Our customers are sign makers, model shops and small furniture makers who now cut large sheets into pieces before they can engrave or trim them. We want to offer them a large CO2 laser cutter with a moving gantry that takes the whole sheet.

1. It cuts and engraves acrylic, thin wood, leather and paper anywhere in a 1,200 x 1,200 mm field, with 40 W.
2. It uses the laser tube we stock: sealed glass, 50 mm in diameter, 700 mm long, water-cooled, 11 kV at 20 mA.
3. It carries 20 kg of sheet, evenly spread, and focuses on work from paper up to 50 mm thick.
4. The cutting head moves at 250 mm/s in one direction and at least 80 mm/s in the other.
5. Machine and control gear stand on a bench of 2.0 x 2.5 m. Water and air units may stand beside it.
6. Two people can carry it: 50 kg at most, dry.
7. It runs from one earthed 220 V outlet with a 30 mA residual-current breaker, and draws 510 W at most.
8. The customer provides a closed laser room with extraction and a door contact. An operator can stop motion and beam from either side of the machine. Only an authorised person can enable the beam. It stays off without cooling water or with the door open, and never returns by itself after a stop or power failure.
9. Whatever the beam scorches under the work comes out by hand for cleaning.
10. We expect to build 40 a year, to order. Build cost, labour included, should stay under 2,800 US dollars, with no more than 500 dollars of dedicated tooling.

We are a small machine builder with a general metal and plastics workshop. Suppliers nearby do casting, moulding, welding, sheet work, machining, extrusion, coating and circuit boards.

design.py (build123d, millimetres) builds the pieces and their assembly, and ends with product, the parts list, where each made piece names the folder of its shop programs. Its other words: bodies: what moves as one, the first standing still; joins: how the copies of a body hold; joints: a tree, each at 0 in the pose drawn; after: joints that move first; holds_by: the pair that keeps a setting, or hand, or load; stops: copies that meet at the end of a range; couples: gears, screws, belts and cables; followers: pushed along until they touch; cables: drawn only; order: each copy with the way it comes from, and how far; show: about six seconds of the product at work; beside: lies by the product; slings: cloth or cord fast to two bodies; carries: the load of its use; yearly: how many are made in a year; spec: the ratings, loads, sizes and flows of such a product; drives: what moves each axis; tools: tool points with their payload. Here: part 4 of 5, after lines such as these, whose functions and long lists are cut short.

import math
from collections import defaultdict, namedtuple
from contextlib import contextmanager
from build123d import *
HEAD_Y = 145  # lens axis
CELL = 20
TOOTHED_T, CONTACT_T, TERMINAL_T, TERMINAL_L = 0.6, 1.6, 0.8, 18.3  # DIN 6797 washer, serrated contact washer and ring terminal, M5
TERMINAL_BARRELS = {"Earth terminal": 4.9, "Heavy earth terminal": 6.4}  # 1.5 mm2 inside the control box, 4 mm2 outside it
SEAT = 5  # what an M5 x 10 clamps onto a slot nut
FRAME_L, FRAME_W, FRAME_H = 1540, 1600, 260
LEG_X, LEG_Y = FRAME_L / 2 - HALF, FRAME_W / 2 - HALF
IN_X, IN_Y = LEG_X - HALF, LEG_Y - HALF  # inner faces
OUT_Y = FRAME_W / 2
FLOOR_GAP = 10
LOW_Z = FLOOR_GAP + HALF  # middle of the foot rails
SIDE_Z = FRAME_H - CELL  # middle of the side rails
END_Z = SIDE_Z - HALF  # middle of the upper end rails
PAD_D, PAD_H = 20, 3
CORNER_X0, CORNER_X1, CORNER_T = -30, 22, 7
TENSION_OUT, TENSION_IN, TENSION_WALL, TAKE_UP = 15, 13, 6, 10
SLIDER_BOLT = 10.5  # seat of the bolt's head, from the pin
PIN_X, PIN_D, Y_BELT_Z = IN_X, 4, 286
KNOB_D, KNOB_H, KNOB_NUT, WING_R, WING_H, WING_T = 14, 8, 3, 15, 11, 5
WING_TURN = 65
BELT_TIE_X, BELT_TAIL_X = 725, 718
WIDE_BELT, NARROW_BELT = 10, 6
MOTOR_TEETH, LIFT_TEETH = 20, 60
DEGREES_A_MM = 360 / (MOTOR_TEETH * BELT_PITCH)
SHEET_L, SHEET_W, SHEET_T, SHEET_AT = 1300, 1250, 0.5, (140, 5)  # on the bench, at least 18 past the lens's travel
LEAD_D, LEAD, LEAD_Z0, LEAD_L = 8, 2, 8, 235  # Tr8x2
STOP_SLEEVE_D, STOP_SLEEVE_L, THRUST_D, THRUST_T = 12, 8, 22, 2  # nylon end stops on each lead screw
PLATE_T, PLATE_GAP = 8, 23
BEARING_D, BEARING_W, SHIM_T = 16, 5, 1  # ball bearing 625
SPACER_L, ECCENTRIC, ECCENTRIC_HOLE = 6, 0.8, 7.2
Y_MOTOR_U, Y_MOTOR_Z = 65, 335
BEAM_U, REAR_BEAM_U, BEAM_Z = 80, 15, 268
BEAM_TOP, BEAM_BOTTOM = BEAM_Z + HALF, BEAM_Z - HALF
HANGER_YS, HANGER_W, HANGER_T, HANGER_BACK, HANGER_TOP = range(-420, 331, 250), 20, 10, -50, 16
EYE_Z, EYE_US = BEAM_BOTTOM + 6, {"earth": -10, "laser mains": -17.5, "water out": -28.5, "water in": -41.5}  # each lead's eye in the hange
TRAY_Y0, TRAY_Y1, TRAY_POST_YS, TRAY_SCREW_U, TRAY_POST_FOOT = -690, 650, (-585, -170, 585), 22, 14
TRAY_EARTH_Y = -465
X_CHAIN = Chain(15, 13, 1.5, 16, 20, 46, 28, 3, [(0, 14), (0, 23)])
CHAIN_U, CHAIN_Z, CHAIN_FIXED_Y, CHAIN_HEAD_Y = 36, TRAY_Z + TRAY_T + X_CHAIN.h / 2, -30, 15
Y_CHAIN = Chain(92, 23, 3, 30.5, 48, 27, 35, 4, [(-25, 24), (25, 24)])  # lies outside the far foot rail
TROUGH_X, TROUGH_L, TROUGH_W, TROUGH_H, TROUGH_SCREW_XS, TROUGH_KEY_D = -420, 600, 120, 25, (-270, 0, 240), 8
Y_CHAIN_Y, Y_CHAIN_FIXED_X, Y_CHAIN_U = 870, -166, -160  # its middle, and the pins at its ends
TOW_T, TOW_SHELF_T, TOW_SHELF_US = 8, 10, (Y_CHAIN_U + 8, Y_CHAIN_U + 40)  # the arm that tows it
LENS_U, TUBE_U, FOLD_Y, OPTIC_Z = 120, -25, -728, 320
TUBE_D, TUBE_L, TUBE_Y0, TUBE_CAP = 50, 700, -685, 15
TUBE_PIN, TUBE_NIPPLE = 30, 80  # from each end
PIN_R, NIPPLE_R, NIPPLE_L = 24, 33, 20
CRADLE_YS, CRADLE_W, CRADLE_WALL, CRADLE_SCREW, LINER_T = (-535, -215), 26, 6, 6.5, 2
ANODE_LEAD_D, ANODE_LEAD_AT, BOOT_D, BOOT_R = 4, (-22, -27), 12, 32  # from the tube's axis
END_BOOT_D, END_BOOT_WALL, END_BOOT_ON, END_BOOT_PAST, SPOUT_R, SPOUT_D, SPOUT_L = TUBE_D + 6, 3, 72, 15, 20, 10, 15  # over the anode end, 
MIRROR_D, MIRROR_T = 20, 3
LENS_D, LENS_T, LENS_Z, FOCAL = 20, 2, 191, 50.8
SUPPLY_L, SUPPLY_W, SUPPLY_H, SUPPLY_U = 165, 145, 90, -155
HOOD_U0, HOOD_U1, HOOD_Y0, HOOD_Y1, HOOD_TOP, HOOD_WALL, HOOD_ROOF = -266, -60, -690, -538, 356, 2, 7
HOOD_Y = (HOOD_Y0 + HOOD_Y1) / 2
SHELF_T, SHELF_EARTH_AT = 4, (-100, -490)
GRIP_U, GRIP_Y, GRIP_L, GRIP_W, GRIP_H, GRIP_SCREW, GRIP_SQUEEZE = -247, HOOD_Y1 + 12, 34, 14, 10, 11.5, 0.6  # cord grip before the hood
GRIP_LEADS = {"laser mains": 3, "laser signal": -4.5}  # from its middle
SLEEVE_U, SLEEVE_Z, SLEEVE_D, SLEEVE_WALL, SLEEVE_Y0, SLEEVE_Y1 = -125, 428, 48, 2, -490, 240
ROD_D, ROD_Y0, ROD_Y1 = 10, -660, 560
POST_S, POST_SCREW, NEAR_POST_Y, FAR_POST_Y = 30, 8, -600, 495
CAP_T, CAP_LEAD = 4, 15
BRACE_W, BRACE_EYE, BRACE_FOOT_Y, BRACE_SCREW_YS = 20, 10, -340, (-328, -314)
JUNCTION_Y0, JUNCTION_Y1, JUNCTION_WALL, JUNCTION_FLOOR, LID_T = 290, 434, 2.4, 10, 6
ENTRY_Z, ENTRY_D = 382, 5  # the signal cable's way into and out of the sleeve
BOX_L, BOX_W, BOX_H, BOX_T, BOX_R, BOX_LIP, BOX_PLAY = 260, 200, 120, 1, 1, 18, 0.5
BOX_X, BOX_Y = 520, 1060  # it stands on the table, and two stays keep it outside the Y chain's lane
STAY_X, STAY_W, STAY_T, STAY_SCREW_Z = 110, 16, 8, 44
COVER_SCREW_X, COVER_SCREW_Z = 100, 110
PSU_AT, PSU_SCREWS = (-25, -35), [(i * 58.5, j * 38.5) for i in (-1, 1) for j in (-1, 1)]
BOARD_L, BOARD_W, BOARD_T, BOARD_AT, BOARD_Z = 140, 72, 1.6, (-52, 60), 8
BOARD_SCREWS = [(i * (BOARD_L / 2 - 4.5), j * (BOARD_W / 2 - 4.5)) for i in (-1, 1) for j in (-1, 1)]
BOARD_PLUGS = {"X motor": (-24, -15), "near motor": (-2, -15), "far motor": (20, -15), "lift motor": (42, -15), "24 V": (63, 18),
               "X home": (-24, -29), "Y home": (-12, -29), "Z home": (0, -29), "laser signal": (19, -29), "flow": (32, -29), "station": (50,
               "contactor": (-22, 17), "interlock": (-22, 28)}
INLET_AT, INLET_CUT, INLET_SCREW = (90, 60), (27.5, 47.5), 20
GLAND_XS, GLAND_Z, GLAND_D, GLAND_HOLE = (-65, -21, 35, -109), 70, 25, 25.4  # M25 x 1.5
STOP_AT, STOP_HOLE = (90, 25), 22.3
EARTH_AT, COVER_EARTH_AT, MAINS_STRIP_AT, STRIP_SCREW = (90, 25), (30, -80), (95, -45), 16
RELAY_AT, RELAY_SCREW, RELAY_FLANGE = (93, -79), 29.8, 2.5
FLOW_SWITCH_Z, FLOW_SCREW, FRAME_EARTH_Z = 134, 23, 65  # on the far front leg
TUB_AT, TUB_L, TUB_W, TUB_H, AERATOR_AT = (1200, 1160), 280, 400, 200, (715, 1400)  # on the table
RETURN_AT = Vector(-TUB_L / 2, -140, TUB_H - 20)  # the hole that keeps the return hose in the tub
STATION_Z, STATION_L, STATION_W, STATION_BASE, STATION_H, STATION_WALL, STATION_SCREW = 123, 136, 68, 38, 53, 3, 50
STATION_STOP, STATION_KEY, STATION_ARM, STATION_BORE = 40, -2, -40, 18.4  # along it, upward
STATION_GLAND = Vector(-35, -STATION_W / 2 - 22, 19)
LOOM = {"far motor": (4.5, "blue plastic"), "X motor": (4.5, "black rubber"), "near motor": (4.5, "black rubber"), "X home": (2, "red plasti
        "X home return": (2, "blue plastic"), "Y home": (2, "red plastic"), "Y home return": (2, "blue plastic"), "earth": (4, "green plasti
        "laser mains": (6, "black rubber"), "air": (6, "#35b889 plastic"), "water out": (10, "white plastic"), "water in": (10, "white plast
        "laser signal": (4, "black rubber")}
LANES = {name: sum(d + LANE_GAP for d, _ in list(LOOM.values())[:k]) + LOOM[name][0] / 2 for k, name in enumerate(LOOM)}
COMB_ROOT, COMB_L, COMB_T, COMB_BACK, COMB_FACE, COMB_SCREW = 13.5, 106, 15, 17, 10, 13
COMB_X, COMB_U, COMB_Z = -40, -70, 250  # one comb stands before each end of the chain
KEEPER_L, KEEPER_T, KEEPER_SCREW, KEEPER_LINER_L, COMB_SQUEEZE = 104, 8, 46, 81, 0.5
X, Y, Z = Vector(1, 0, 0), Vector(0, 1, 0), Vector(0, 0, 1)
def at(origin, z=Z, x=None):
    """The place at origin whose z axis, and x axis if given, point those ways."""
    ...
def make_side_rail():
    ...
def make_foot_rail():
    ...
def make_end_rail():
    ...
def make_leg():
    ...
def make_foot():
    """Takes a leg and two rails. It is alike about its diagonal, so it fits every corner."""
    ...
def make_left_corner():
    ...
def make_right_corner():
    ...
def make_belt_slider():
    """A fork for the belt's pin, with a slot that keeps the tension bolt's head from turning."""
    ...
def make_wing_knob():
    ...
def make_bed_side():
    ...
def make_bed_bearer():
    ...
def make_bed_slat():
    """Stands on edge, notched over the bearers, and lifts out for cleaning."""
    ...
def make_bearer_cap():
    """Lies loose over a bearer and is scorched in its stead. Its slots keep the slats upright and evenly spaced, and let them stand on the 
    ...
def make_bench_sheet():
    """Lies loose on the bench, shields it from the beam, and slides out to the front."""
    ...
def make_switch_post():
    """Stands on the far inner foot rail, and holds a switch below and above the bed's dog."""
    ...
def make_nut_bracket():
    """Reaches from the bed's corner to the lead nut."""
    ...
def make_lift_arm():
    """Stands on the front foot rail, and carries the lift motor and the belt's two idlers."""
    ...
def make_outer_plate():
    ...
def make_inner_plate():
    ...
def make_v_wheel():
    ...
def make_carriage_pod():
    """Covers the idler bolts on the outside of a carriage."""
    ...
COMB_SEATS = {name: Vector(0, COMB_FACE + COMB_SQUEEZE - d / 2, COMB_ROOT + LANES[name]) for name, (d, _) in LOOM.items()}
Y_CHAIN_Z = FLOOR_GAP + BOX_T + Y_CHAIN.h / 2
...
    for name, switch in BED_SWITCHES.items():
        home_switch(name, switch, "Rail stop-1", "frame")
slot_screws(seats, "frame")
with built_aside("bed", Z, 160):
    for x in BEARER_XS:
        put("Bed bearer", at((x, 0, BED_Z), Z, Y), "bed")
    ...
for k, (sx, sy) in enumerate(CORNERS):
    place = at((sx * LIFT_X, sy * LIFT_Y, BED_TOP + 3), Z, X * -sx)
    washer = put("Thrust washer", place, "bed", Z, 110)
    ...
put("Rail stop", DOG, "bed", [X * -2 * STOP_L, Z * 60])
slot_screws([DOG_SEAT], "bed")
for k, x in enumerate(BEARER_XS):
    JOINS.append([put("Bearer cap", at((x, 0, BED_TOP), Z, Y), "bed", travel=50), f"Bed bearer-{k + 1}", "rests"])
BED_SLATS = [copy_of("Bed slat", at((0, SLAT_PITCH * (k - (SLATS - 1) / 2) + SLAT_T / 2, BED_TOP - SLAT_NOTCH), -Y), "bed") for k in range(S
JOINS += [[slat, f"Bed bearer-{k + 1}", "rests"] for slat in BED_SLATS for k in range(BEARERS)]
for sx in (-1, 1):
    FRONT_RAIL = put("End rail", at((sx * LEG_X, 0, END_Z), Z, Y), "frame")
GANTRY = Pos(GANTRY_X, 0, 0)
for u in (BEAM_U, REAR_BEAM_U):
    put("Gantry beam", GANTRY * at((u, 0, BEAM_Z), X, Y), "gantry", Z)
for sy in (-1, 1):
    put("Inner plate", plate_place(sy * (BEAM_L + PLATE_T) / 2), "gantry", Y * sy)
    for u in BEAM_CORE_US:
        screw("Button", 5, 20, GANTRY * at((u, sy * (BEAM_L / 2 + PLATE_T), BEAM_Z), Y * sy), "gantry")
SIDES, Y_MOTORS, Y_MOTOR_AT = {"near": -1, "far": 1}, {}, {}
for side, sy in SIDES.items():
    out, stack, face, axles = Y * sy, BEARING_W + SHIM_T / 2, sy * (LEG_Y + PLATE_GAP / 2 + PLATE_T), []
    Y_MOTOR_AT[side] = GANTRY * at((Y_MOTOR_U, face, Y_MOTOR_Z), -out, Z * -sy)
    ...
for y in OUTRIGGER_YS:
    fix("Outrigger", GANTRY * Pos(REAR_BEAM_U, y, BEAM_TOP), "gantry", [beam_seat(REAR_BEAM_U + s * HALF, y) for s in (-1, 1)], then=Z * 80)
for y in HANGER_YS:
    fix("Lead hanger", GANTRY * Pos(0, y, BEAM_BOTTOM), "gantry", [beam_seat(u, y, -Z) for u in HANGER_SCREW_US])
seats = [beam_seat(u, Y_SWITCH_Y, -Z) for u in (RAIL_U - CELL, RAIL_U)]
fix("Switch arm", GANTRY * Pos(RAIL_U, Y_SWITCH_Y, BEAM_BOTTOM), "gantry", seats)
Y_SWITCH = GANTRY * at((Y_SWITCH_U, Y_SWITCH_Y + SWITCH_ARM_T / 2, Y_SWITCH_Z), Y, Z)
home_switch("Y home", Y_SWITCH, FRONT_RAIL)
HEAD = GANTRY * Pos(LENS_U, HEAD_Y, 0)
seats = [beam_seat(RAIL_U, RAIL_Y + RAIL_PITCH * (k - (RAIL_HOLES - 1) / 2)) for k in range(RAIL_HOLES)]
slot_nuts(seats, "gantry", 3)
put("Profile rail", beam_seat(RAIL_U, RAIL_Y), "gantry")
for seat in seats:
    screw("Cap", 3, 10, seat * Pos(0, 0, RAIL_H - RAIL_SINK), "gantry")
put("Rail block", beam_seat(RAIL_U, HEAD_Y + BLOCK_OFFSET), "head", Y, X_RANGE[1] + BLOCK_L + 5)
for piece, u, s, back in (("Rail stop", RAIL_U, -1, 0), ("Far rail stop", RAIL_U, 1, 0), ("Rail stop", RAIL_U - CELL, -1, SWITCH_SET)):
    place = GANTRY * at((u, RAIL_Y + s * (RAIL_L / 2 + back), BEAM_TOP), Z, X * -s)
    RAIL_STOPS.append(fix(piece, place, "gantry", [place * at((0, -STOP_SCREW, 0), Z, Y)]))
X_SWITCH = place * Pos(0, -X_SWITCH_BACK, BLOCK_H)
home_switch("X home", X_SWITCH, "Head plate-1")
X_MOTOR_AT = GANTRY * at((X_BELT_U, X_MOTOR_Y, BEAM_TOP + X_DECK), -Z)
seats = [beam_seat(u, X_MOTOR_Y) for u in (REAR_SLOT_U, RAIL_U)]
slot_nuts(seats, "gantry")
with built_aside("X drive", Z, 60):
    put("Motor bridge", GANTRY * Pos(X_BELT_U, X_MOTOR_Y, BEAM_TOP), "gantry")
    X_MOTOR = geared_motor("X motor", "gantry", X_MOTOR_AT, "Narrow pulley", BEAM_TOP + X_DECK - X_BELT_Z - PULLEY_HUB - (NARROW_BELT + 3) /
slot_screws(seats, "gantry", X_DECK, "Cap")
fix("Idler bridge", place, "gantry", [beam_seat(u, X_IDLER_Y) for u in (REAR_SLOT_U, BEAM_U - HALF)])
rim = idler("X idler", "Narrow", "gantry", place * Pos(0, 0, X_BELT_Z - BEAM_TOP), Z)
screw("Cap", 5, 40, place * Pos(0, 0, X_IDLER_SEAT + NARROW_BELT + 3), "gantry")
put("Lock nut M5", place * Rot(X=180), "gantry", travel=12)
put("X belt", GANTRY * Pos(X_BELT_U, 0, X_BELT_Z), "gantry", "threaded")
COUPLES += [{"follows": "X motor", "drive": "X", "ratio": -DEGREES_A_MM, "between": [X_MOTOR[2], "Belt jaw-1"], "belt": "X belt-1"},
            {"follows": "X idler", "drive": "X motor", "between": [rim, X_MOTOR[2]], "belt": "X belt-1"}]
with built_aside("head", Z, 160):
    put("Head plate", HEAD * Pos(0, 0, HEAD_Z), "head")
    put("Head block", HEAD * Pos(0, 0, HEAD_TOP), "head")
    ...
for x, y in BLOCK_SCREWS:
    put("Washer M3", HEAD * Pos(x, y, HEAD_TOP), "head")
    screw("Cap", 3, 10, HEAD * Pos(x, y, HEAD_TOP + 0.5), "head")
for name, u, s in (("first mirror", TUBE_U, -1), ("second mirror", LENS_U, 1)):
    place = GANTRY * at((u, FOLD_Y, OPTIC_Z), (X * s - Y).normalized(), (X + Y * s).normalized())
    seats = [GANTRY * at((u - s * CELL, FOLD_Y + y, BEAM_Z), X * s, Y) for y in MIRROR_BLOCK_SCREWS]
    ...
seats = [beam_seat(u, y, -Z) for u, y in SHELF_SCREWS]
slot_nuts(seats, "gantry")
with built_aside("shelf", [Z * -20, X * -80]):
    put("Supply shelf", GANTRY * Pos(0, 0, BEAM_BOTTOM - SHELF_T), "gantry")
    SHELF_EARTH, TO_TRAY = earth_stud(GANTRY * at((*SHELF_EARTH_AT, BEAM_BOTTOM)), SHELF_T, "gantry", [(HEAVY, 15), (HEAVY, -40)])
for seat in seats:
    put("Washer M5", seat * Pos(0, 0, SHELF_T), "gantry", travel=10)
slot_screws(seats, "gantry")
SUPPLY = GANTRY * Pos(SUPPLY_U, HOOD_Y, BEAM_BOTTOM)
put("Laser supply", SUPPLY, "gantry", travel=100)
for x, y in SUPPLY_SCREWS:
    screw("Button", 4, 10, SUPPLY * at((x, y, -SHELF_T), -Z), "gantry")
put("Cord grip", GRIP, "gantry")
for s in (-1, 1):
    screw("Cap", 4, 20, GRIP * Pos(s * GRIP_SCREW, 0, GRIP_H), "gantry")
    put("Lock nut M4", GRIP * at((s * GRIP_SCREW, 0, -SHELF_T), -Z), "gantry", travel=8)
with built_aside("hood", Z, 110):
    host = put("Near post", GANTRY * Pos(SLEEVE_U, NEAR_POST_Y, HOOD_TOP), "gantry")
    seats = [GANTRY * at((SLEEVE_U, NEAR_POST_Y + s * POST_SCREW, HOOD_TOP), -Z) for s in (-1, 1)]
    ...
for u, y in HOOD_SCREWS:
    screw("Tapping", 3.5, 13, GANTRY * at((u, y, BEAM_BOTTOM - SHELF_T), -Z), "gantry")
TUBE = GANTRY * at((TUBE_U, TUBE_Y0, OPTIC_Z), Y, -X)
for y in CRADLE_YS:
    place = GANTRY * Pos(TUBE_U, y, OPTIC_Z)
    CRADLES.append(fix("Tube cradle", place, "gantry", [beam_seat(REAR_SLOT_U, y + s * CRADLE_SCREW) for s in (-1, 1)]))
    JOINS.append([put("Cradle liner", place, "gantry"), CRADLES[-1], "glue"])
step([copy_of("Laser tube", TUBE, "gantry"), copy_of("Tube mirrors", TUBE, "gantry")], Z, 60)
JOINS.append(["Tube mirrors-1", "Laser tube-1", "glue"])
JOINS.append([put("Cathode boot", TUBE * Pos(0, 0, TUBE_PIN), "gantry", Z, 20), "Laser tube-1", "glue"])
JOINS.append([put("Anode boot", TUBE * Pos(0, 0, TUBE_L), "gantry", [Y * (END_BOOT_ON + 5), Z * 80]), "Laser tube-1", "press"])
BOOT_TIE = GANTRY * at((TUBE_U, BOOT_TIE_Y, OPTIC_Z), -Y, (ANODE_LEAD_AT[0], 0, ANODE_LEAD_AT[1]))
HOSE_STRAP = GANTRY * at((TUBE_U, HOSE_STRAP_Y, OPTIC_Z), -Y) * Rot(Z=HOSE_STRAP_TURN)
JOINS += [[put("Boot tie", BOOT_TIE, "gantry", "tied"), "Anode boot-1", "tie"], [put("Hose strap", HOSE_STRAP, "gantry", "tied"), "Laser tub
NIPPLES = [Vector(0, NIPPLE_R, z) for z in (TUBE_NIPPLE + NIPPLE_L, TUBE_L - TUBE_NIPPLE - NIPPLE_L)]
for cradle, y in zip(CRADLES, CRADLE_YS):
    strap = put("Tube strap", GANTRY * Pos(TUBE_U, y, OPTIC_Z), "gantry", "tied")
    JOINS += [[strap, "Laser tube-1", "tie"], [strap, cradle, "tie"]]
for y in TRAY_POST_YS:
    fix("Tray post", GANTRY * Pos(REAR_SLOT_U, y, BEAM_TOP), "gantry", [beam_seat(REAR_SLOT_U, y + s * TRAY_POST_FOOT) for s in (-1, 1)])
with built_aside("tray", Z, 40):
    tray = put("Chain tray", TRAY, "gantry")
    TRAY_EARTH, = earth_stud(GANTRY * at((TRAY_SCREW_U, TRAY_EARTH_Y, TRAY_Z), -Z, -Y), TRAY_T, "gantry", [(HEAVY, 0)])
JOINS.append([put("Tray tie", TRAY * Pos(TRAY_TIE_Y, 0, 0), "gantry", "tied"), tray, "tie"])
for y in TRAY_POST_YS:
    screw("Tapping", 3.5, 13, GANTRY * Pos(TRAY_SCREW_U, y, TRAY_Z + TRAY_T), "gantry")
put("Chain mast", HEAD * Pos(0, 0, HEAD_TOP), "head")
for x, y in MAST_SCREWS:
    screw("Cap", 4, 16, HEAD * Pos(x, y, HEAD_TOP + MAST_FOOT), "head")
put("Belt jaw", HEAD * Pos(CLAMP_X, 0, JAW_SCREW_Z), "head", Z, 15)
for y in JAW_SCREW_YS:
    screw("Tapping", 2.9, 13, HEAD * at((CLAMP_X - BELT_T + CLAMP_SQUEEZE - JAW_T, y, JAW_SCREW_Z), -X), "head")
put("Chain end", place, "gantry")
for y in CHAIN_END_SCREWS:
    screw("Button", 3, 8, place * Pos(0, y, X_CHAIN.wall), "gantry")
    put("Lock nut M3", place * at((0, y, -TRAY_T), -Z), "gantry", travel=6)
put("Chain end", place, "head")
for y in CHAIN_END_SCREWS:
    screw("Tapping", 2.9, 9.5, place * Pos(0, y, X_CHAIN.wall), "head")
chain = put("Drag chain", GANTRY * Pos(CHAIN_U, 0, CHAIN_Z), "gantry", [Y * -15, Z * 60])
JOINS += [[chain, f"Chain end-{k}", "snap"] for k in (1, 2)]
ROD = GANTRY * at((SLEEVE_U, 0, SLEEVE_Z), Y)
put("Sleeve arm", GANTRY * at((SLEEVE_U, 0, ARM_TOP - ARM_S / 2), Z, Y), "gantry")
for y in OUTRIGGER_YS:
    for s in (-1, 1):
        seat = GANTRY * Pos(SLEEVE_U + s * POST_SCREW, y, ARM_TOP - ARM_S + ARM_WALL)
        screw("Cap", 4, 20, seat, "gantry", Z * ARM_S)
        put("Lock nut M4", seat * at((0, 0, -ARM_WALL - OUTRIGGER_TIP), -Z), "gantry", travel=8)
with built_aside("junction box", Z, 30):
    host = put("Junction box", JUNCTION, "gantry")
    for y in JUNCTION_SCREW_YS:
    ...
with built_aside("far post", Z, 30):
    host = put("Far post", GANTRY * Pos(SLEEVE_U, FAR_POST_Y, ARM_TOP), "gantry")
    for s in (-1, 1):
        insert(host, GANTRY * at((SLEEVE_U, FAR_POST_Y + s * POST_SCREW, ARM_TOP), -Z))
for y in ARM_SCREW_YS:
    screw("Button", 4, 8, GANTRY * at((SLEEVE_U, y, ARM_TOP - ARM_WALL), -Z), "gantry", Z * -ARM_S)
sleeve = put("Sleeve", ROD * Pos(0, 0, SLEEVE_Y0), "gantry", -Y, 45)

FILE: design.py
JOINS += [[sleeve, "Junction lid-1", "glue"], [put("Sleeve cap", ROD * Pos(0, 0, SLEEVE_Y0), "gantry", -Y, 15), sleeve, "glue"]]
put("Brace", GANTRY * Pos(SLEEVE_U, 0, BEAM_BOTTOM), "gantry", -X)
for y in BRACE_SCREW_YS:
    screw("Tapping", 3.5, 13, GANTRY * at((SLEEVE_U, y, BEAM_BOTTOM - SHELF_T), -Z), "gantry")
collars = [ROD * Pos(0, 0, y) for y in (NEAR_POST_Y + POST_S / 2, FAR_POST_Y - POST_S / 2 - ROD_D)]
for place in collars:
    put("Rod collar", place, "gantry", Z)
put("Sleeve rod", ROD * Pos(0, 0, ROD_Y0), "gantry", -Y, ROD_Y1 - ROD_Y0)
for place in collars:
    set_screw(place * Pos(0, 0, ROD_D / 2), X, ROD_D / 2, 5, 6, "gantry")

# ---- Upper frame: the side rails slide through the carriages, and come down between the legs with the gantry ----
for sy in (-1, 1):
    put("Side rail", Pos(0, sy * LEG_Y, SIDE_Z), "frame", X, IN_X)
bring("gantry", Z, 150)
for k, (sx, sy) in enumerate(CORNERS):
    flat_gusset((sx * IN_X, sy * IN_Y, END_Z), -sx, -sy)
    seats = [at((sx * x, sy * OUT_Y, z), Y * sy, slot) for x, z, slot in ((LEG_X - CELL, END_Z, X), (LEG_X - CELL, END_Z + CELL, X), (LEG_X, END_Z + CELL, Z))]
    fix("Left corner" if sx != sy else "Right corner", at((sx * LEG_X, sy * LEG_Y, 0), Z, X * sx), "frame", seats, kind="Pan")
    screw("Pan", 5, 40, at((sx * LEG_X, sy * (OUT_Y + SEAT), END_Z), Y * sy), "frame")
    set_screw(pillow_block(k, END_Z, Z), -X, LEAD_D / 2, 3, 3, LIFT_SCREWS[k])
    pin = at((sx * PIN_X, sy * LEG_Y, Y_BELT_Z), Z, X * sx)
    with built_aside(f"tensioner {k + 1}", X * -sx, 70):
        put("Belt slider", pin, "frame")
        put("Tension bolt", pin * at((SLIDER_BOLT, 0, 0), -X), "frame", Z, 15)
    knob = pin * at((LEG_X + CORNER_X1 - PIN_X, 0, 0), X, Y) * Rot(Z=WING_TURN)
    with built_aside(f"wing knob {k + 1}", X * sx, 12):
        put("Wing knob", knob, "frame")
        put("Nut M5", knob * Pos(0, 0, KNOB_NUT), "frame", travel=12)
    screw("Button", PIN_D, 35, at(pin.position + Y * sy * TENSION_OUT, Y * sy), "frame")
    put("Lock nut M4", at(pin.position - Y * sy * TENSION_IN, Y * -sy), "frame", travel=10)
for side, sy in SIDES.items():
    belt = put("Y belt", Pos(0, sy * LEG_Y, Y_BELT_Z), "frame", "threaded")
    bight = put("Y belt bight", GANTRY * Pos(Y_MOTOR_U, sy * LEG_Y, Y_MOTOR_Z), "gantry", "threaded")
    JOINS += [[put("Belt tie", Pos(sx * BELT_TIE_X, sy * LEG_Y, Y_BELT_Z), "frame", "tied"), belt, "tie"] for sx in (-1, 1)]
    COUPLES.append({"follows": f"{side} motor", "drive": "Y", "ratio": sy * DEGREES_A_MM, "between": [Y_MOTORS[side][2], belt], "belt": bight})

# ---- Y chain ----
fix("Chain trough", Pos(TROUGH_X, OUT_Y + TROUGH_W / 2, FLOOR_GAP), "frame", [at((TROUGH_X + x, OUT_Y, LOW_Z), Y) for x in TROUGH_SCREW_XS], clamped=BOX_T, then=Z * 30)
TOW = GANTRY * Pos(0, LEG_Y + PLATE_GAP / 2 + PLATE_T, 0)
COMBS = {"frame": at((COMB_X, OUT_Y, LOW_Z), Y, -X), "gantry": TOW * at((COMB_U, TOW_T, COMB_Z), Y, -Z)}
for body, place in COMBS.items():
    seats = [place * Pos(s * COMB_SCREW, 0, 0) for s in (-1, 1)]
    keeper = place * at((0, COMB_FACE + LINER_T, COMB_L / 2), Y, Z)
    if body == "frame":
        slot_nuts(seats, body)
    else:
        put("Tow arm", TOW, body, Y)
    with built_aside(f"{body} comb", Y):
        host = put("Loom comb", place, body)
        for s in (-1, 1):
            insert(host, keeper * Pos(s * KEEPER_SCREW, 0, 0), body)
    for seat in seats:
        screw("Button", 5, 10 if body == "frame" else 20, seat * Pos(0, 0, SEAT), body)
    with built_aside(f"{body} keeper", axis_of(keeper), 10):
        host = put("Loom keeper", keeper * Pos(0, 0, KEEPER_T / 2), body)
        JOINS.append([put("Keeper liner", keeper * Pos(0, 0, -LINER_T), body, -axis_of(keeper), 5), host, "glue"])
    for s in (-1, 1):
        screw("Cap", 4, 16, keeper * Pos(s * KEEPER_SCREW, 0, KEEPER_T), body)
for body, place, thick, length in (("frame", at((Y_CHAIN_FIXED_X, Y_CHAIN_Y, FLOOR_GAP + BOX_T), Z, -Y), BOX_T, 10),
                                   ("gantry", GANTRY * at((Y_CHAIN_U, Y_CHAIN_Y, TOW_Z), -Z, Y), TOW_SHELF_T, 20)):
    put("Y chain end", place, body)
    for x, y in Y_CHAIN.holes:
        screw("Button", Y_CHAIN.screw, length, place * Pos(x, y, Y_CHAIN.wall), body)
        put("Lock nut M4", place * at((x, y, -thick), -Z), body, travel=8)
chain = put("Y chain", at((0, Y_CHAIN_Y, Y_CHAIN_Z), Z, -Y), "frame", [X * -25, Z * 30, Y * 120])
JOINS += [[chain, f"Y chain end-{k}", "snap"] for k in (1, 2)]

# ---- Control station, frame earth and flow switch ----
STATION = at((LEG_X, -OUT_Y, STATION_Z), -Y, Z)
CONTROLS = {name: STATION * Pos(x, 0, STATION_H) for name, x in (("station stop", STATION_STOP), ("station key", STATION_KEY), ("station button", STATION_ARM))}
seats = [STATION * Pos(s * STATION_SCREW, 0, 0) for s in (-1, 1)]
slot_nuts(seats, "frame", 4)
put("Station base", STATION, "frame")
for seat in seats:
    screw("Button", 4, 8, seat * Pos(0, 0, STATION_WALL), "frame", Y * -STATION_BASE)
step([copy_of("Station lid", STATION, "frame")] + [copy_of(name.capitalize(), place, name) for name, place in CONTROLS.items()], -Y)
seat = at((LEG_X, OUT_Y, FRAME_EARTH_Z), Y, Z)
slot_nuts([seat], "frame")
put("Contact washer", seat, "frame")
FRAME_EARTH = ring_terminal(HEAVY, seat * Pos(0, 0, CONTACT_T), "frame")
put("Toothed washer", seat * Pos(0, 0, CONTACT_T + TERMINAL_T), "frame")
screw("Button", 5, 8, seat * Pos(0, 0, CONTACT_T + TERMINAL_T + TOOTHED_T), "frame")
FLOW_SWITCH = at((FRAME_L / 2, LEG_Y, FLOW_SWITCH_Z), X, -Z)
seats = [FLOW_SWITCH * Pos(s * FLOW_SCREW, 0, 0) for s in (-1, 1)]
slot_nuts(seats, "frame", 4)
put("Flow switch", FLOW_SWITCH, "frame")
for seat in seats:
    screw("Button", 4, 10, seat * Pos(0, 0, SEAT), "frame")

# ---- Control box, pump and aerator ----
BOX = Pos(BOX_X, BOX_Y, PAD_H)
PSU, BOARD = BOX * Pos(*PSU_AT, BOX_T), BOX * Pos(*BOARD_AT, BOARD_Z)
INLET = BOX * at((INLET_AT[0], BOX_W / 2, INLET_AT[1]), Y, -X)
STOP = BOX * Pos(*STOP_AT, BOX_H + BOX_T)
MAINS_STRIP = BOX * Pos(*MAINS_STRIP_AT, BOX_T)
RELAY = BOX * Pos(*RELAY_AT, BOX_T)
seats = [BOX * at((s * STAY_X, -BOX_W / 2, STAY_SCREW_Z), -Y) for s in (-1, 1)]
with built_aside("control box", Y, 40):
    box = put("Control box", BOX, "frame")
    JOINS += [[put("Clinch nut", seat * at((0, 0, -BOX_T), -Z), "frame", travel=5), box, "press"] for seat in seats]
    for sx, sy in CORNERS:
        JOINS.append([put("Rubber pad", BOX * Pos(sx * (BOX_L / 2 - 25), sy * (BOX_W / 2 - 14), 0), "frame", -Z, 5), box, "glue"])
        JOINS.append([put("Clinch nut", BOX * at((sx * COVER_SCREW_X, sy * (BOX_W / 2 - BOX_T), COVER_SCREW_Z), Y * -sy), "frame", travel=5), box, "press"])
    for x, y in BOARD_SCREWS:
        JOINS.append([put("Standoff", BOARD * Pos(x, y, -BOARD_Z), "frame", -Z, 10), box, "press"])
    put("Controller board", BOARD, "frame")
    for x, y in BOARD_SCREWS:
        screw("Button", 3, 6, BOARD * Pos(x, y, BOARD_T), "frame")
    put("Motor supply", PSU, "frame")
    for x, y in PSU_SCREWS:
        screw("Button", 3, 4, PSU * at((x, y, -BOX_T), -Z), "frame")
    INLET_EARTH, TO_FRAME, TO_SHELF, TO_STRIP, TO_COVER = earth_stud(BOX * at((*EARTH_AT, BOX_T), Z, Y), BOX_T, "frame",
                                                                     [(LIGHT, 0), (HEAVY, 48), (HEAVY, 98), (LIGHT, 180), (LIGHT, 270)])
    step([copy_of("Mains inlet", INLET, "frame"), copy_of("Mains rocker", INLET, "mains switch")], Y)
    for s in (-1, 1):
        put("Countersunk screw M3x10", INLET * Pos(s * INLET_SCREW, 0, 3), "frame", travel=12)
        put("Nut M3", INLET * at((s * INLET_SCREW, 0, -BOX_T), -Z), "frame", travel=8)
    for x in GLAND_XS:
        seat = BOX * at((x, BOX_W / 2, GLAND_Z), Y)
        put("Cable gland", seat, "frame", travel=12)
        put("Gland nut", seat * at((0, 0, -BOX_T), -Z), "frame", travel=12)
    put("Terminal strip", MAINS_STRIP, "frame")
    for x in (-STRIP_SCREW, STRIP_SCREW):
        screw("Cap", 2.5, 8, MAINS_STRIP * Pos(x, 0, SEAT), "frame")
        put("Nut M2.5", MAINS_STRIP * at((x, 0, -BOX_T), -Z), "frame", travel=8)
    put("Laser contactor", RELAY, "frame")
    for x in (-RELAY_SCREW, RELAY_SCREW):
        screw("Button", 3, 6, RELAY * Pos(x, 0, RELAY_FLANGE), "frame")
        put("Nut M3", RELAY * at((x, 0, -BOX_T), -Z), "frame", travel=8)
for seat in seats:
    screw("Button", 3, 8, seat * Pos(0, 0, SEAT), "frame")
with built_aside("control cover", Z, BOX_H + 10):
    put("Control cover", BOX, "frame")
    step([copy_of("Stop button body", STOP, "frame"), copy_of("Stop button head", STOP, "stop button")], Z, 20)
    put("Stop button nut", STOP * at((0, 0, -BOX_T), -Z), "frame", travel=15)
    put("Stop button contacts", STOP, "frame", -Z, 15)
    COVER_EARTH, = earth_stud(BOX * at((*COVER_EARTH_AT, BOX_H), -Z), BOX_T, "frame", [(LIGHT, 0)])
for sx, sy in CORNERS:
    screw("Button", 3, 6, BOX * at((sx * COVER_SCREW_X, sy * COVER_W / 2, COVER_SCREW_Z), Y * sy), "frame")
PUMP, AERATOR = Pos(*TUB_AT, 2), Pos(*AERATOR_AT)
put("Bench sheet", Pos(*SHEET_AT), "frame", X, 1450)
tub = put("Water tub", Pos(*TUB_AT), "frame")
JOINS.append([put("Water pump", PUMP, "frame", travel=TUB_H), tub, "rests"])
put("Aerator", AERATOR, "frame")
BARBS = {"pump": ("frame", PUMP, PUMP_OUTLET, Z), "tube in": ("gantry", TUBE, NIPPLES[1], -Z), "tube out": ("gantry", TUBE, NIPPLES[0], Z),
         "switch in": ("frame", FLOW_SWITCH, FLOW_BARB, X), "switch out": ("frame", FLOW_SWITCH, FLOW_BARB - X * 2 * FLOW_BARB.X, -X),
         "aerator": ("frame", AERATOR, AERATOR_OUTLET, -X)}
for kind, host, away, barbs in (("Water", "Water pump", Z * TUB_H, ["pump"]), ("Water", "Laser tube", Z * 120, ["tube in", "tube out"]),
                                ("Water", "Flow switch", X * 45, ["switch in", "switch out"]), ("Air", "Aerator", Z * 60, ["aerator"])):
    for name in barbs:
        hose_end(kind, host, away, *BARBS[name])


# ======== Cables and hoses ========
BEND = 3.3  # radius, in diameters
LOOM_Y, LOOM_X, LOOM_Z = BOX_Y + BOX_W / 2 + 80, BOX_X - BOX_L / 2 - 35, 6  # where the leads lie on the table
LOOM_U, LOOM_TOP = -18, 330  # where they come over the far carriage
GAP_U, GAP_Z = REAR_BEAM_U + CELL, BEAM_BOTTOM + 5  # the gap between the beams
CORE_L = 25  # how far a cord's sheath is stripped
LIVE, NEUTRAL, GROUND = "brown plastic", "blue plastic", "green plastic"
MAINS_CORES = (GROUND, NEUTRAL, LIVE)


def on(body, place, *points):
    return [(body, spot(place, Vector(point))) for point in points]


def on_frame(*points):
    return on("frame", Pos(), *points)


def on_gantry(*points):
    return on("gantry", GANTRY, *points)


def in_box(*points):
    return on("frame", BOX, *points)


def cable(d, finish, corners):
    """A cable along a list of (body, point), with its corners rounded."""
    ways = [(b - a).normalized() for (_, a), (_, b) in zip(corners, corners[1:])]
    through = [(*corners[0], ways[0])]
    for (body, point), into, out in zip(corners[1:], ways, ways[1:]):
        setback = BEND * d * math.tan(math.radians(into.get_angle(out)) / 2)
        through += [(body, point - into * setback, into), (body, point + out * setback, out)] if setback > 0.5 else [(body, point, out)]
    through.append((*corners[-1], ways[-1]))
    return {"d": d, "finish": finish, "through": [[body, numbers(point), numbers(way)] for body, point, way in through]}


def plug(body, place, point, way, length=20):
    """The last straight of a cable, into its plug, terminal or barb."""
    return on(body, place, Vector(point) + way * length, point)


def strip_pole(body, place, pole, row, length=25):
    return plug(body, place, (8 * pole - 20, 5 * row, 13), Z, length)


def cord_end(body, place, pole, row, length=25):
    """The last straight of a cord's sheath, over the middle one of its three poles."""
    return plug(body, place, (8 * pole - 20, 5 * row, 13 + CORE_L), Z, length)


def cores(body, place, pole, row, finishes, aside=0):
    """A cord's three cores, from its sheath to their poles."""
    (_, sheath), down = cord_end(body, place, pole, row + aside)[1], numbers(-axis_of(place))
    return [{"d": 2, "finish": finish, "through": [[body, numbers(point), down] for point in (sheath, strip_pole(body, place, pole + k, row)[1][1])]}
            for k, finish in enumerate(finishes, -1)]


def onto_barb(name, length):
    return plug(*BARBS[name], length)


def through_gland(gland, dx, dz, lane):
    """From inside the box through a gland and down to the table."""
    x, z, y = GLAND_XS[gland] + dx, GLAND_Z + dz, LOOM_Y - BOX_Y + lane
    return in_box((x, BOX_W / 2 - 26, z), (x, y, z), (x, y, LOOM_Z - PAD_H))


def out_of_box(start, gland, dx, dz, lane=0):
    """From a place in the box up and out."""
    return in_box(start, (*start[:2], GLAND_Z + dz)) + through_gland(gland, dx, dz, lane)


def from_board(name, gland, dx, dz, pin=0, lane=-8):
    x, y = BOARD_PLUGS[name.removesuffix(" return")]
    return out_of_box((BOARD_AT[0] + x + pin, BOARD_AT[1] + y, BOARD_Z + BOARD_T), gland, dx, dz, LANES.get(name, lane))


def from_mains(end, dx, dz, lane):
    return out_of_box(tuple(end[-1][1] - BOX.position), 2, dx, dz, lane)


def from_stud(mouth, dx, dz, lane):
    return crimp(mouth)[1:] + from_mains(crimp(mouth)[:1], dx, dz, lane)


def loom_lead(name, start, end):
    """A lead that runs round the control box, through the fixed comb, the Y chain and the moving comb, and over the far carriage.
    The chain's bend travels at half the gantry's speed, and is drawn with the frame"""
    lane = LANES[name]
    fixed, moving = (spot(place, COMB_SEATS[name]) for place in COMBS.values())
    table = on_frame((LOOM_X - lane, LOOM_Y + lane, LOOM_Z), (LOOM_X - lane, fixed.Y, LOOM_Z), (COMB_X + 110, fixed.Y, LOOM_Z), fixed + X * 25, fixed - X * 18,
                     (Y_CHAIN_FIXED_X + Y_CHAIN.end_l + 25, moving.Y, Y_CHAIN_Z))
    bend = on_frame(*[(pin.X, moving.Y, Y_CHAIN_Z + pin.Y) for pin in Y_PINS if pin.X < CHAIN_BEND_X + Y_CHAIN.r + 2 * Y_CHAIN.pitch])
    rise = on("gantry", Pos(), (moving.X, moving.Y, Y_CHAIN_Z + 2 * Y_CHAIN.r), moving + Z * 18) + on_gantry((LOOM_U - lane, moving.Y, LOOM_TOP))
    return cable(*LOOM[name], start + table + bend + rise + end)


def along_lane(name, y):
    return on_gantry((LOOM_U - LANES[name], y, LOOM_TOP))


def between_beams(name, u, y):
    return along_lane(name, 720) + on_gantry((GAP_U + u, 635, BEAM_TOP + 8), (GAP_U + u, 600, GAP_Z), (GAP_U + u, y, GAP_Z))


def through_hangers(name, y):
    return along_lane(name, 440) + on_gantry((EYE_US[name], HANGER_YS[-1] + 32, EYE_Z), (EYE_US[name], y, EYE_Z))


def through_sleeve(name):
    """The signal cable keeps away from mains and high voltage: through the sleeve, and down behind the brace."""
    lane, u = LOOM_U - LANES[name], SLEEVE_U - CAP_LEAD
    return along_lane(name, 600) + on_gantry(
        (lane, 520, ENTRY_Z), (lane, 480, ENTRY_Z), (SLEEVE_U, JUNCTION_Y1 + 12, ENTRY_Z), (SLEEVE_U, JUNCTION_Y1 - 25, ENTRY_Z), (u, JUNCTION_Y0 + 30, SLEEVE_Z),
        (u, SLEEVE_Y0 - 19, SLEEVE_Z), (u, SLEEVE_Y0 - 19, SLEEVE_Z - 32), (u, SLEEVE_Y0 + 22, SLEEVE_Z - 32), (u, BRACE_FOOT_Y - 20, EYE_Z + 8))


def into_supply(name, come, aside, y, z):
    """From y = come through the cord grip and the hood's notch, then up and over to the laser supply's terminals."""
    u, low = GRIP_U + GRIP_LEADS[name], BEAM_BOTTOM + LOOM[name][0] / 2
    return (on_gantry((u, come, low), (u, HOOD_Y1 - 12, low), (u + aside, HOOD_Y + y + 42, low), (u + aside, HOOD_Y + y + 42, BEAM_BOTTOM + 30 + z))
            + plug("gantry", SUPPLY, (-SUPPLY_L / 2 - 5, y, 30), Z, z))


def lashed(tie, d, lead, *zs):
    """Points of a lead along what it is tied to."""
    return on("gantry", tie, *[((d + lead) / 2, 0, z) for z in zs])


def box_wire(finish, corners):
    return cable(2.5, finish, corners)


def supply_terminal(name, length=20):
    return plug("frame", PSU, PSU_TERMINALS[name], Z, length)


def crimp(mouth, body="frame"):
    return plug(body, mouth, (0, 0, 0), X, 14)


def relay_tab(use, pole, length):
    return plug("frame", RELAY, RELAY_TABS[use, pole], Z, length)


def bed_tag(name, tag):
    return plug("frame", BED_SWITCHES[name], SWITCH_TAGS[tag], -Y, 8)


def stop_wires(finish, tab, x, pole, gap):
    """From the inlet to the stop button and on to the strip, in loops long enough to lay the cover beside the box."""
    return [box_wire(finish, plug("frame", INLET, INLET_TABS[tab], -Z, 12 + gap)[::-1] + in_box((124 - gap, 56 - gap, 77.5), (124 - gap, -62 - gap, 86 - gap))
                     + plug("frame", STOP, (x, -19, -35), -Y, 68 + gap)),
            box_wire(finish, plug("frame", STOP, (x, 19, -35), Y, 10 + gap)[::-1] + on("frame", STOP, (x, 29 + gap, gap - 13), (25 - gap, 29 + gap, gap - 13))
                     + strip_pole("frame", MAINS_STRIP, pole, -1, 94 + gap))]


CHAIN_BEND_Y, CHAIN_BEND_X = (min(pin.X for pin in pins) for pins in (X_PINS, Y_PINS))
TUB_X = TUB_AT[0] - TUB_L / 2  # its wall toward the machine
LASER_CORD_END = Vector(70, -45, GLAND_Z + 3.5)  # in the box
POWER_ENTRY = Vector(*BOARD_PLUGS["24 V"], BOARD_T) + Vector(4.6, 0, 3)  # in the side of the screw terminal
ANODE_LEAD_U, ANODE_LEAD_Z = TUBE_U + ANODE_LEAD_AT[0], OPTIC_Z + ANODE_LEAD_AT[1]

# 220 V, 2.3 A, from an earthed outlet with a 30 mA residual-current breaker: inlet with 5 A fuse and switch > both contacts of the box's stop button >
#   mains strip > motor supply, pump, aerator, and through both poles of the laser contactor to the laser supply. That cord runs unbroken, with a grip at each end
#   and at both combs. The strip's poles are PE, N, L, PE, N, L, linked in pairs.
#   Earth: inlet > stud on the box > cover and strip, and in 4 mm2 frame and gantry shelf; shelf > chain tray; strip > both supplies, pump and aerator.
#   Wires enter the strip's clamps from the side, and are drawn to their screws
# 24 V, 6.5 A: motor supply > J1 and the 4 A fuse > J10 and the station's stop button (5 x 0.75 mm2 cable) > drivers A2 to A5 (DRV8825, set to 1.5 A).
#   Either stop button so cuts drives and beam, and the loss of 24 V aborts the job.
#   Arming: 24 V > station key > station button > J13 (a link, or a door switch) > relay K1, which holds itself, and J12 > the laser contactor's coil, 70 mA.
#   The button's lamp shows that the laser is armed. After any stop it stays off until the button is pressed again; with the key out the axes jog without it.
# 5 V, 0.5 A: converter U1 > blocking diode D3 > controller A1.
# 11 kV, 20 mA: laser supply > red 40 kV lead > anode; cathode > black lead > laser supply. The fan and the milliammeter are inside that supply.
# X motor: A2, J2. Near Y motor: A3, J3. Far Y motor: A4, J4. Lift motor: A5, J5. Each has a 4 x 0.5 mm2 cable; there are no brakes or encoders.
# X home switch: J6, input D9. Y home switch: J7, input D10. The bed's home (lower) and limit (upper) switches, in series: J11, input D12.
# Laser signal cable, J8: fire from D11; the current limit from trimmer RV1; the protection loop, through K1 and the flow switch on J9.
CABLES = [
    *stop_wires(LIVE, "L", 5, 5, 0),
    *stop_wires(NEUTRAL, "N", -5, 4, 4),
    box_wire(GROUND, plug("frame", INLET, INLET_TABS["PE"], -Z, 11)[::-1] + crimp(INLET_EARTH)),
    box_wire(GROUND, crimp(TO_STRIP)[::-1] + in_box((90, -7, 55)) + strip_pole("frame", MAINS_STRIP, 3, -1, 41)),
    box_wire(GROUND, crimp(TO_COVER)[::-1] + in_box((122, 25, 60), (122, COVER_EARTH_AT[1], 60)) + crimp(COVER_EARTH)),
    cable(*LOOM["earth"], from_stud(TO_FRAME, 5.5, 3, -24) + on_frame((675, LOOM_Y - 24, LOOM_Z), (675, 930, LOOM_Z), (725, 845, FRAME_EARTH_Z + 32)) + crimp(FRAME_EARTH)),
    cable(*LOOM["earth"], crimp(TO_TRAY, "gantry")[::-1] + on_gantry((-30, TRAY_EARTH_Y - 35, BEAM_TOP + 6), (TRAY_SCREW_U, TRAY_EARTH_Y - 35, BEAM_TOP + 6))
          + crimp(TRAY_EARTH, "gantry")),
    *[box_wire(finish, strip_pole("frame", MAINS_STRIP, pole + 3, -1, 12)[::-1] + strip_pole("frame", MAINS_STRIP, pole, 1, 12)) for pole, finish in enumerate(MAINS_CORES)],
    *[box_wire(MAINS_CORES[pole], strip_pole("frame", MAINS_STRIP, pole, -1)[::-1] + supply_terminal(name)) for pole, name in enumerate(("PE", "N", "L"))],
    *[core for aside in (-0.6, 0.6) for core in cores("frame", MAINS_STRIP, 4, 1, MAINS_CORES, aside)],
    *[box_wire(finish, strip_pole("frame", MAINS_STRIP, pole + 1, -1, 36 + 6 * pole)[::-1] + relay_tab("in", pole, 14 + 6 * pole)) for pole, finish in enumerate((NEUTRAL, LIVE))],
    *[cable(2, finish, in_box(LASER_CORD_END, LASER_CORD_END - Y * 10) + end)
      for finish, end in ((GROUND, strip_pole("frame", MAINS_STRIP, 0, -1)), (NEUTRAL, relay_tab("out", 0, 20)), (LIVE, relay_tab("out", 1, 25)))],
    *[cable(2, finish, plug("frame", BOARD, Vector(*BOARD_PLUGS["contactor"], BOARD_T) + X * pin, Z, 34 + pin)[::-1]
            + in_box(*[(x, 5 - BOX_W / 2, 45 + pin) for x in (-20, 98)]) + relay_tab("coil", pole, 9 + pin))
      for pole, (finish, pin) in enumerate((("red plastic", -1.25), ("black plastic", 1.25)))],
    *[box_wire(finish, supply_terminal(name, high)[::-1] + on("frame", BOARD, POWER_ENTRY + Vector(high - 6, dy, high + 8)) + plug("frame", BOARD, POWER_ENTRY + Y * dy, X, high - 6))
      for finish, name, dy, high in (("red plastic", "V+", -2.54, 20), ("black plastic", "V-", 2.54, 26))],
    cable(4.5, "black rubber", from_board("lift motor", 1, 4, 0, lane=-30) + on_frame((665, LOOM_Y - 30, LOOM_Z), (665, 860, LOOM_Z), (665, LEG_Y + 15, 40), (690, 735, 40), (800, 730, 36))
          + plug("frame", LIFT_MOTOR_AT, MOTOR_PLUG, -Y, 30)),
    cable(3, "black rubber", from_board("flow", 1, 0, -5, lane=-19) + on_frame((690, LOOM_Y - 19, LOOM_Z), (740, 920, LOOM_Z)) + plug("frame", FLOW_SWITCH, (0, 24, 17), Y, 25)),
    cable(7, "grey rubber", from_board("station", 3, 0, 3, lane=-12)  # tied up under the front rail, clear of the bench sheet, where the beam never comes; the ties aren't drawn
          + on_frame((830, LOOM_Y - 12, LOOM_Z), (830, 780, 5), (LEG_X, 720, 5), (LEG_X, -720, 5), (845, -750, 5)) + on("frame", STATION, STATION_GLAND + Vector(-84, -29, 0))
          + plug("frame", STATION, STATION_GLAND + Y * 41, -Y, 70)),
    cable(2, "red plastic", from_board("Z home", 3, -1.25, -5, -1.25, -38) + on_frame((656, LOOM_Y - 38, LOOM_Z), (656, 690, LOOM_Z), (650, 672, 47)) + bed_tag("bed home", 2)),
    cable(2, "red plastic", bed_tag("bed home", 0)[::-1] + on_frame((596, 678, 47), (596, 678, 172)) + bed_tag("bed limit", 2)),
    cable(2, "blue plastic", from_board("Z home", 3, 1.25, -5, 1.25, -35) + on_frame((659, LOOM_Y - 35, LOOM_Z), (659, 686, LOOM_Z), (642, 684, 60), (642, 684, 172))
          + bed_tag("bed limit", 0)),
    cable(5, "black rubber", from_mains(cord_end("frame", MAINS_STRIP, 4, 1.6), 3, -3, -5)
          + on_frame((TUB_X - 25, LOOM_Y - 5, LOOM_Z), (TUB_X - 25, LOOM_Y - 5, TUB_H + 4)) + plug("frame", PUMP, (35, 0, 58), Z, TUB_H - 56)),
    cable(5, "black rubber", from_mains(cord_end("frame", MAINS_STRIP, 4, 0.4), -3, -3, 95) + on_frame((AERATOR_AT[0] + 100, LOOM_Y + 95, LOOM_Z))
          + plug("frame", AERATOR, (70, 0, AERATOR_OUTLET.Z), X, 30)),
    loom_lead("far motor", from_board("far motor", 1, -4, 0), plug("gantry", Y_MOTOR_AT["far"], MOTOR_PLUG, -Y, 30)),
    loom_lead("X motor", from_board("X motor", 0, -4, 0), along_lane("X motor", 770) + plug("gantry", X_MOTOR_AT, MOTOR_PLUG, -Y)),
    loom_lead("near motor", from_board("near motor", 0, 4, 0), between_beams("near motor", 5, -752) + on_gantry((GAP_U + 5, -752, 325), (0, -LEG_Y, Y_MOTOR_Z))
              + plug("gantry", Y_MOTOR_AT["near"], MOTOR_PLUG, -Y, 37)),
    *[loom_lead(name, from_board(name, 0, pin, 5, pin), between_beams(name, 18 + pin, -620) + on_gantry((GAP_U + 18 + pin, -645, 290))
                + on("gantry", X_SWITCH, (pin - 25, 10, 3.2), (pin - 25, -25, 3.2)) + plug("gantry", X_SWITCH, tag, -Y, 16))
      for name, pin, tag in (("X home", -1.25, SWITCH_TAGS[2]), ("X home return", 1.25, SWITCH_TAGS[0]))],
    *[loom_lead(name, from_board(name, 0, pin, -5, pin), between_beams(name, 12 + pin, -650) + plug("gantry", Y_SWITCH, tag, -Y, 70))
      for name, pin, tag in (("Y home", -1.25, SWITCH_TAGS[2]), ("Y home return", 1.25, SWITCH_TAGS[0]))],
    loom_lead("earth", from_stud(TO_SHELF, -5.5, 3, LANES["earth"]), through_hangers("earth", -475) + crimp(SHELF_EARTH, "gantry")),
    loom_lead("laser signal", from_board("laser signal", 1, 0, 5), through_sleeve("laser signal") + into_supply("laser signal", -420, 0, 5, 17)),
    loom_lead("laser mains", in_box(LASER_CORD_END, LASER_CORD_END + Y * 35) + through_gland(2, 0, 3.5, LANES["laser mains"]),
              through_hangers("laser mains", -458) + into_supply("laser mains", -458, -8, -40, 27)),
    cable(ANODE_LEAD_D, "red rubber", plug("gantry", SUPPLY, HV_OUTLETS["anode"], Y, 40)[::-1]
          + on_gantry((ANODE_LEAD_U, -400, ANODE_LEAD_Z), (ANODE_LEAD_U, -120, ANODE_LEAD_Z)) + lashed(BOOT_TIE, END_BOOT_D, ANODE_LEAD_D, 15, -116)
          + plug("gantry", TUBE, (0, SPOUT_R, TUBE_L - TUBE_PIN + 1), Z, 79)),
    cable(2, "black plastic", plug("gantry", SUPPLY, HV_OUTLETS["cathode"], Y, 15)[::-1] + on_gantry((-54, -520, 352), (-54, -640, 359))
          + plug("gantry", TUBE, (0, PIN_R, TUBE_PIN), Y, 15)),
    # Water, 2 l/min: pump > tube > flow switch > tub. Air: aerator > both drag chains > nozzle.
    loom_lead("water in", onto_barb("pump", TUB_H - 62)[::-1] + on_frame(*[(TUB_X - x, LOOM_Y + LANES["water in"], z) for x, z in ((45, TUB_H + 12), (100, LOOM_Z))]),
              through_hangers("water in", 45) + on_gantry((-95, -10, 290), (-95, -175, 345)) + onto_barb("tube in", 90)),
    loom_lead("water out", onto_barb("switch in", 35)[::-1] + on_frame((787, 870, 59), (770, 980, LOOM_Z), (730, LOOM_Y - 10, LOOM_Z + 9), (720, LOOM_Y + LANES["water out"], LOOM_Z)),
              through_hangers("water out", -200) + on_gantry((-70, -265, EYE_Z), (-70, -340, 335)) + lashed(HOSE_STRAP, TUBE_D, LOOM["water out"][0], -45, 20)
              + on_gantry((TUBE_U - 14, -535, 354)) + onto_barb("tube out", 20)),
    cable(10, "white plastic", onto_barb("switch out", 38)[::-1] + on("frame", Pos(*TUB_AT), RETURN_AT - X * 50, RETURN_AT + X * 50, (RETURN_AT.X + 50, RETURN_AT.Y, 20))),
    loom_lead("air", onto_barb("aerator", 40)[::-1] + on_frame((500, LOOM_Y + LANES["air"], LOOM_Z)),
              along_lane("air", 820) + on_gantry((LOOM_U - LANES["air"], 770, 345), (-10, 700, 345), (CHAIN_U, 665, CHAIN_Z + 0.3), (CHAIN_U, CHAIN_BEND_Y, CHAIN_Z + 0.3))
              + on("head", GANTRY, *[(CHAIN_U, y, CHAIN_Z + 2 * X_CHAIN.r + 0.5) for y in (CHAIN_BEND_Y, HEAD_Y + CHAIN_HEAD_Y + X_CHAIN.end_l + 24)])
              + on("head", HEAD, (0, 67, 345), (20, 55, 290)) + plug("lens tube", ELBOW, ELBOW_MOUTH, X, 30)),
]

def copies(piece, part):
    return [place * part for place in PLACES[piece]]


if __name__ == "__main__":
    assembly = Compound(children=[
        *copies("End rail", make_end_rail()),  # End rail
        *copies("Foot", make_foot()),  # Foot
        *copies("Rubber pad", make_rubber_pad()),  # Rubber pad
        *copies("Foot rail", make_foot_rail()),  # Foot rail
        *copies("Gusset", make_gusset()),  # Gusset
        *copies("Leg", make_leg()),  # Leg
        *copies("Pillow block", make_pillow_block()),  # Pillow block
        *copies("Pillow block ring", make_pillow_ring()),  # Pillow block ring
        *copies("Lead screw", make_lead_screw()),  # Lead screw
        *copies("Lift pulley", make_pulley(LIFT_TEETH, NARROW_BELT, LEAD_D, 20, 42, 4)),  # Lift pulley
        *copies("Large washer", make_ring(5.3, 15, 1)),  # Large washer
        *copies("Narrow idler hub", make_idler_hub(NARROW_BELT)),  # Narrow idler hub
        *copies("Narrow idler", make_idler_rim(NARROW_BELT)),  # Narrow idler
        *copies("Lift arm", make_lift_arm()),  # Lift arm
        *copies("Motor caps", make_motor_caps()),  # Motor caps
        *copies("Motor stator", make_motor_stator()),  # Motor stator
        *copies("Motor plug", make_motor_plug()),  # Motor plug
        *copies("Motor shaft", make_motor_shaft()),  # Motor shaft
        *copies("Narrow pulley", make_pulley(MOTOR_TEETH, NARROW_BELT, 5, 16, 16, 3)),  # Narrow pulley
        *copies("Lift belt", make_lift_belt()),  # Lift belt
        *copies("Bed bearer", make_bed_bearer()),  # Bed bearer
        *copies("Bed side", make_bed_side()),  # Bed side
        *copies("Thick washer", make_ring(5.3, 15, 2)),  # Thick washer
        *copies("Nut bracket", make_nut_bracket()),  # Nut bracket
        *copies("Lead nut", make_lead_nut()),  # Lead nut
        *copies("Bearer cap", make_bearer_cap()),  # Bearer cap
        *copies("Bench sheet", make_bench_sheet()),  # Bench sheet
        *copies("Bed slat", make_bed_slat()),  # Bed slat
        *copies("Stop sleeve", make_ring(LEAD_D + 0.2, STOP_SLEEVE_D, STOP_SLEEVE_L)),  # Stop sleeve
        *copies("Thrust washer", make_ring(LEAD_D + 0.4, THRUST_D, THRUST_T)),  # Thrust washer
        *copies("Switch post", make_switch_post()),  # Switch post
        *copies("Lift collar", make_collar(LEAD_D)),  # Lift collar
        *copies("Side rail", make_side_rail()),  # Side rail
        *copies("Right corner", make_right_corner()),  # Right corner
        *copies("Belt slider", make_belt_slider()),  # Belt slider
        *copies("Tension bolt", make_hexagon_bolt()),  # Tension bolt
        *copies("Wing knob", make_wing_knob()),  # Wing knob
        *copies("Lock nut M4", make_nut(4, lock=True)),  # Lock nut M4
        *copies("Left corner", make_left_corner()),  # Left corner
        *copies("Gantry beam", make_gantry_beam()),  # Gantry beam
        *copies("Inner plate", make_inner_plate()),  # Inner plate
        *copies("Wheel spacer", make_ring(5.2, 8, SPACER_L)),  # Wheel spacer
        *copies("V wheel", make_v_wheel()),  # V wheel
        *copies("Bearing inner ring", make_ring(5, 8.5, BEARING_W)),  # Bearing inner ring
        *copies("Bearing outer ring", make_ring(9.1, BEARING_D, BEARING_W)),  # Bearing outer ring
        *copies("Shim", make_ring(5.1, 8, SHIM_T)),  # Shim
        *copies("Eccentric spacer", make_eccentric_spacer()),  # Eccentric spacer
        *copies("Idler spacer", make_ring(5.2, 8, (PLATE_GAP - WIDE_BELT - 3) / 2)),  # Idler spacer
        *copies("Wide idler hub", make_idler_hub(WIDE_BELT)),  # Wide idler hub
        *copies("Wide idler", make_idler_rim(WIDE_BELT)),  # Wide idler
        *copies("Outer plate", make_outer_plate()),  # Outer plate
        *copies("Wide pulley", make_pulley(MOTOR_TEETH, WIDE_BELT, 5, 16, 16, 3)),  # Wide pulley
        *copies("Washer M5", make_ring(5.3, 10, 1)),  # Washer M5
        *copies("Lock nut M5", make_nut(5, lock=True)),  # Lock nut M5
        *copies("Carriage pod", make_carriage_pod()),  # Carriage pod
        *copies("Y belt", make_y_belt()),  # Y belt
        *copies("Y belt bight", make_y_belt_bight()),  # Y belt bight
        *copies("Belt tie", make_belt_tie()),  # Belt tie
        *copies("Outrigger", make_outrigger()),  # Outrigger
        *copies("Lead hanger", make_lead_hanger()),  # Lead hanger
        *copies("Switch arm", make_switch_arm()),  # Switch arm
        *copies("Home switch lever", make_switch_lever()),  # Home switch lever
        *copies("Home switch", make_switch_case()),  # Home switch
        *copies("Profile rail", make_rail()),  # Profile rail
        *copies("Rail block", make_rail_block()),  # Rail block
        *copies("Rail stop", make_rail_stop()),  # Rail stop
        *copies("Far rail stop", make_far_rail_stop()),  # Far rail stop
        *copies("Motor bridge", make_motor_bridge()),  # Motor bridge
        *copies("Idler bridge", make_idler_bridge()),  # Idler bridge
        *copies("X belt", make_x_belt()),  # X belt
        *copies("Head plate", make_head_plate()),  # Head plate
        *copies("Head block", make_head_block()),  # Head block
        *copies("Mirror plate", make_mirror_plate()),  # Mirror plate
        *copies("Mirror", make_disc(MIRROR_D, MIRROR_T)),  # Mirror
        *copies("Mirror ring", make_mirror_ring()),  # Mirror ring
        *copies("Adjuster", make_adjuster()),  # Adjuster
        *copies("Lock ring", make_lock_ring()),  # Lock ring
        *copies("Mirror spring", make_mirror_spring()),  # Mirror spring
        *copies("Barrel", make_barrel()),  # Barrel
        *copies("Lens cell", make_lens_cell()),  # Lens cell
        *copies("Lens", make_disc(LENS_D, LENS_T)),  # Lens
        *copies("Lens O-ring", make_o_ring()),  # Lens O-ring
        *copies("Lens tube", make_lens_tube()),  # Lens tube
        *copies("Nozzle", make_nozzle()),  # Nozzle
        *copies("Air elbow", make_air_elbow()),  # Air elbow
        *copies("Thumb screw", make_thumb_screw()),  # Thumb screw
        *copies("Washer M3", make_ring(3.2, 7, 0.5)),  # Washer M3
        *copies("Mirror block", make_mirror_block()),  # Mirror block
        *copies("Insert M4", make_insert()),  # Insert M4
        *copies("Mirror stand", make_mirror_stand()),  # Mirror stand
        *copies("Supply shelf", make_supply_shelf()),  # Supply shelf
        *copies("Earth stud", make_button_screw(5, 16)),  # Earth stud
        *copies("Toothed washer", make_toothed_washer()),  # Toothed washer
        *copies("Contact washer", make_contact_washer()),  # Contact washer
        *copies("Earth terminal", make_ring_terminal(TERMINAL_BARRELS[LIGHT])),  # Earth terminal
        *copies("Heavy earth terminal", make_ring_terminal(TERMINAL_BARRELS[HEAVY])),  # Heavy earth terminal
        *copies("Laser supply", make_laser_supply()),  # Laser supply
        *copies("Cord grip", make_cord_grip()),  # Cord grip
        *copies("Near post", make_near_post()),  # Near post
        *copies("Supply hood", make_supply_hood()),  # Supply hood
        *copies("Tube cradle", make_tube_cradle()),  # Tube cradle
        *copies("Cradle liner", make_cradle_liner()),  # Cradle liner
        *copies("Laser tube", make_laser_tube()),  # Laser tube
        *copies("Tube mirrors", make_tube_mirrors()),  # Tube mirrors
        *copies("Cathode boot", make_cathode_boot()),  # Cathode boot
        *copies("Anode boot", make_anode_boot()),  # Anode boot
        *copies("Boot tie", make_lashing(END_BOOT_D, ANODE_LEAD_D)),  # Boot tie
        *copies("Hose strap", make_lashing(TUBE_D, LOOM["water out"][0])),  # Hose strap
        *copies("Tube strap", make_tube_strap()),  # Tube strap
        *copies("Tray post", make_tray_post()),  # Tray post
        *copies("Chain tray", make_chain_tray()),  # Chain tray
        *copies("Tray tie", make_tray_tie()),  # Tray tie
        *copies("Chain mast", make_chain_mast()),  # Chain mast
        *copies("Belt jaw", make_belt_jaw()),  # Belt jaw
        *copies("Chain end", make_chain_end(X_CHAIN)),  # Chain end
        *copies("Lock nut M3", make_nut(3, lock=True)),  # Lock nut M3
        *copies("Drag chain", make_drag_chain(X_CHAIN, X_PINS)),  # Drag chain
        *copies("Sleeve arm", make_sleeve_arm()),  # Sleeve arm
        *copies("Junction box", make_junction_box()),  # Junction box
        *copies("Junction lid", make_junction_lid()),  # Junction lid
        *copies("Terminal strip", make_terminal_strip()),  # Terminal strip
        *copies("Far post", make_far_post()),  # Far post
        *copies("Sleeve", make_sleeve()),  # Sleeve
        *copies("Sleeve cap", make_sleeve_cap()),  # Sleeve cap
        *copies("Brace", make_brace()),  # Brace
        *copies("Rod collar", make_collar(ROD_D)),  # Rod collar
        *copies("Sleeve rod", make_sleeve_rod()),  # Sleeve rod
        *copies("Control box", make_control_box()),  # Control box
        *copies("Box stay", make_box_stay()),  # Box stay
        *copies("Clinch nut", make_clinch_nut()),  # Clinch nut
        *copies("Standoff", make_ring(3, CLINCH_HOLE, BOARD_Z)),  # Standoff
        *copies("Controller board", make_controller_board()),  # Controller board
        *copies("Motor supply", make_motor_supply()),  # Motor supply
        *copies("Mains inlet", make_mains_inlet()),  # Mains inlet
        *copies("Mains rocker", make_mains_rocker()),  # Mains rocker
        *copies("Countersunk screw M3x10", make_countersunk_screw()),  # Countersunk screw M3x10
        *copies("Cable gland", make_cable_gland()),  # Cable gland
        *copies("Gland nut", make_gland_nut()),  # Gland nut
        *copies("Control cover", make_control_cover()),  # Control cover
        *copies("Stop button body", make_stop_body()),  # Stop button body
        *copies("Stop button head", make_stop_head()),  # Stop button head
        *copies("Stop button nut", make_ring(22, 29, 6)),  # Stop button nut
        *copies("Stop button contacts", make_stop_contacts()),  # Stop button contacts
        *copies("Loom comb", make_loom_comb()),  # Loom comb
        *copies("Loom keeper", make_loom_keeper()),  # Loom keeper
        *copies("Keeper liner", make_keeper_liner()),  # Keeper liner
        *copies("Chain trough", make_chain_trough()),  # Chain trough
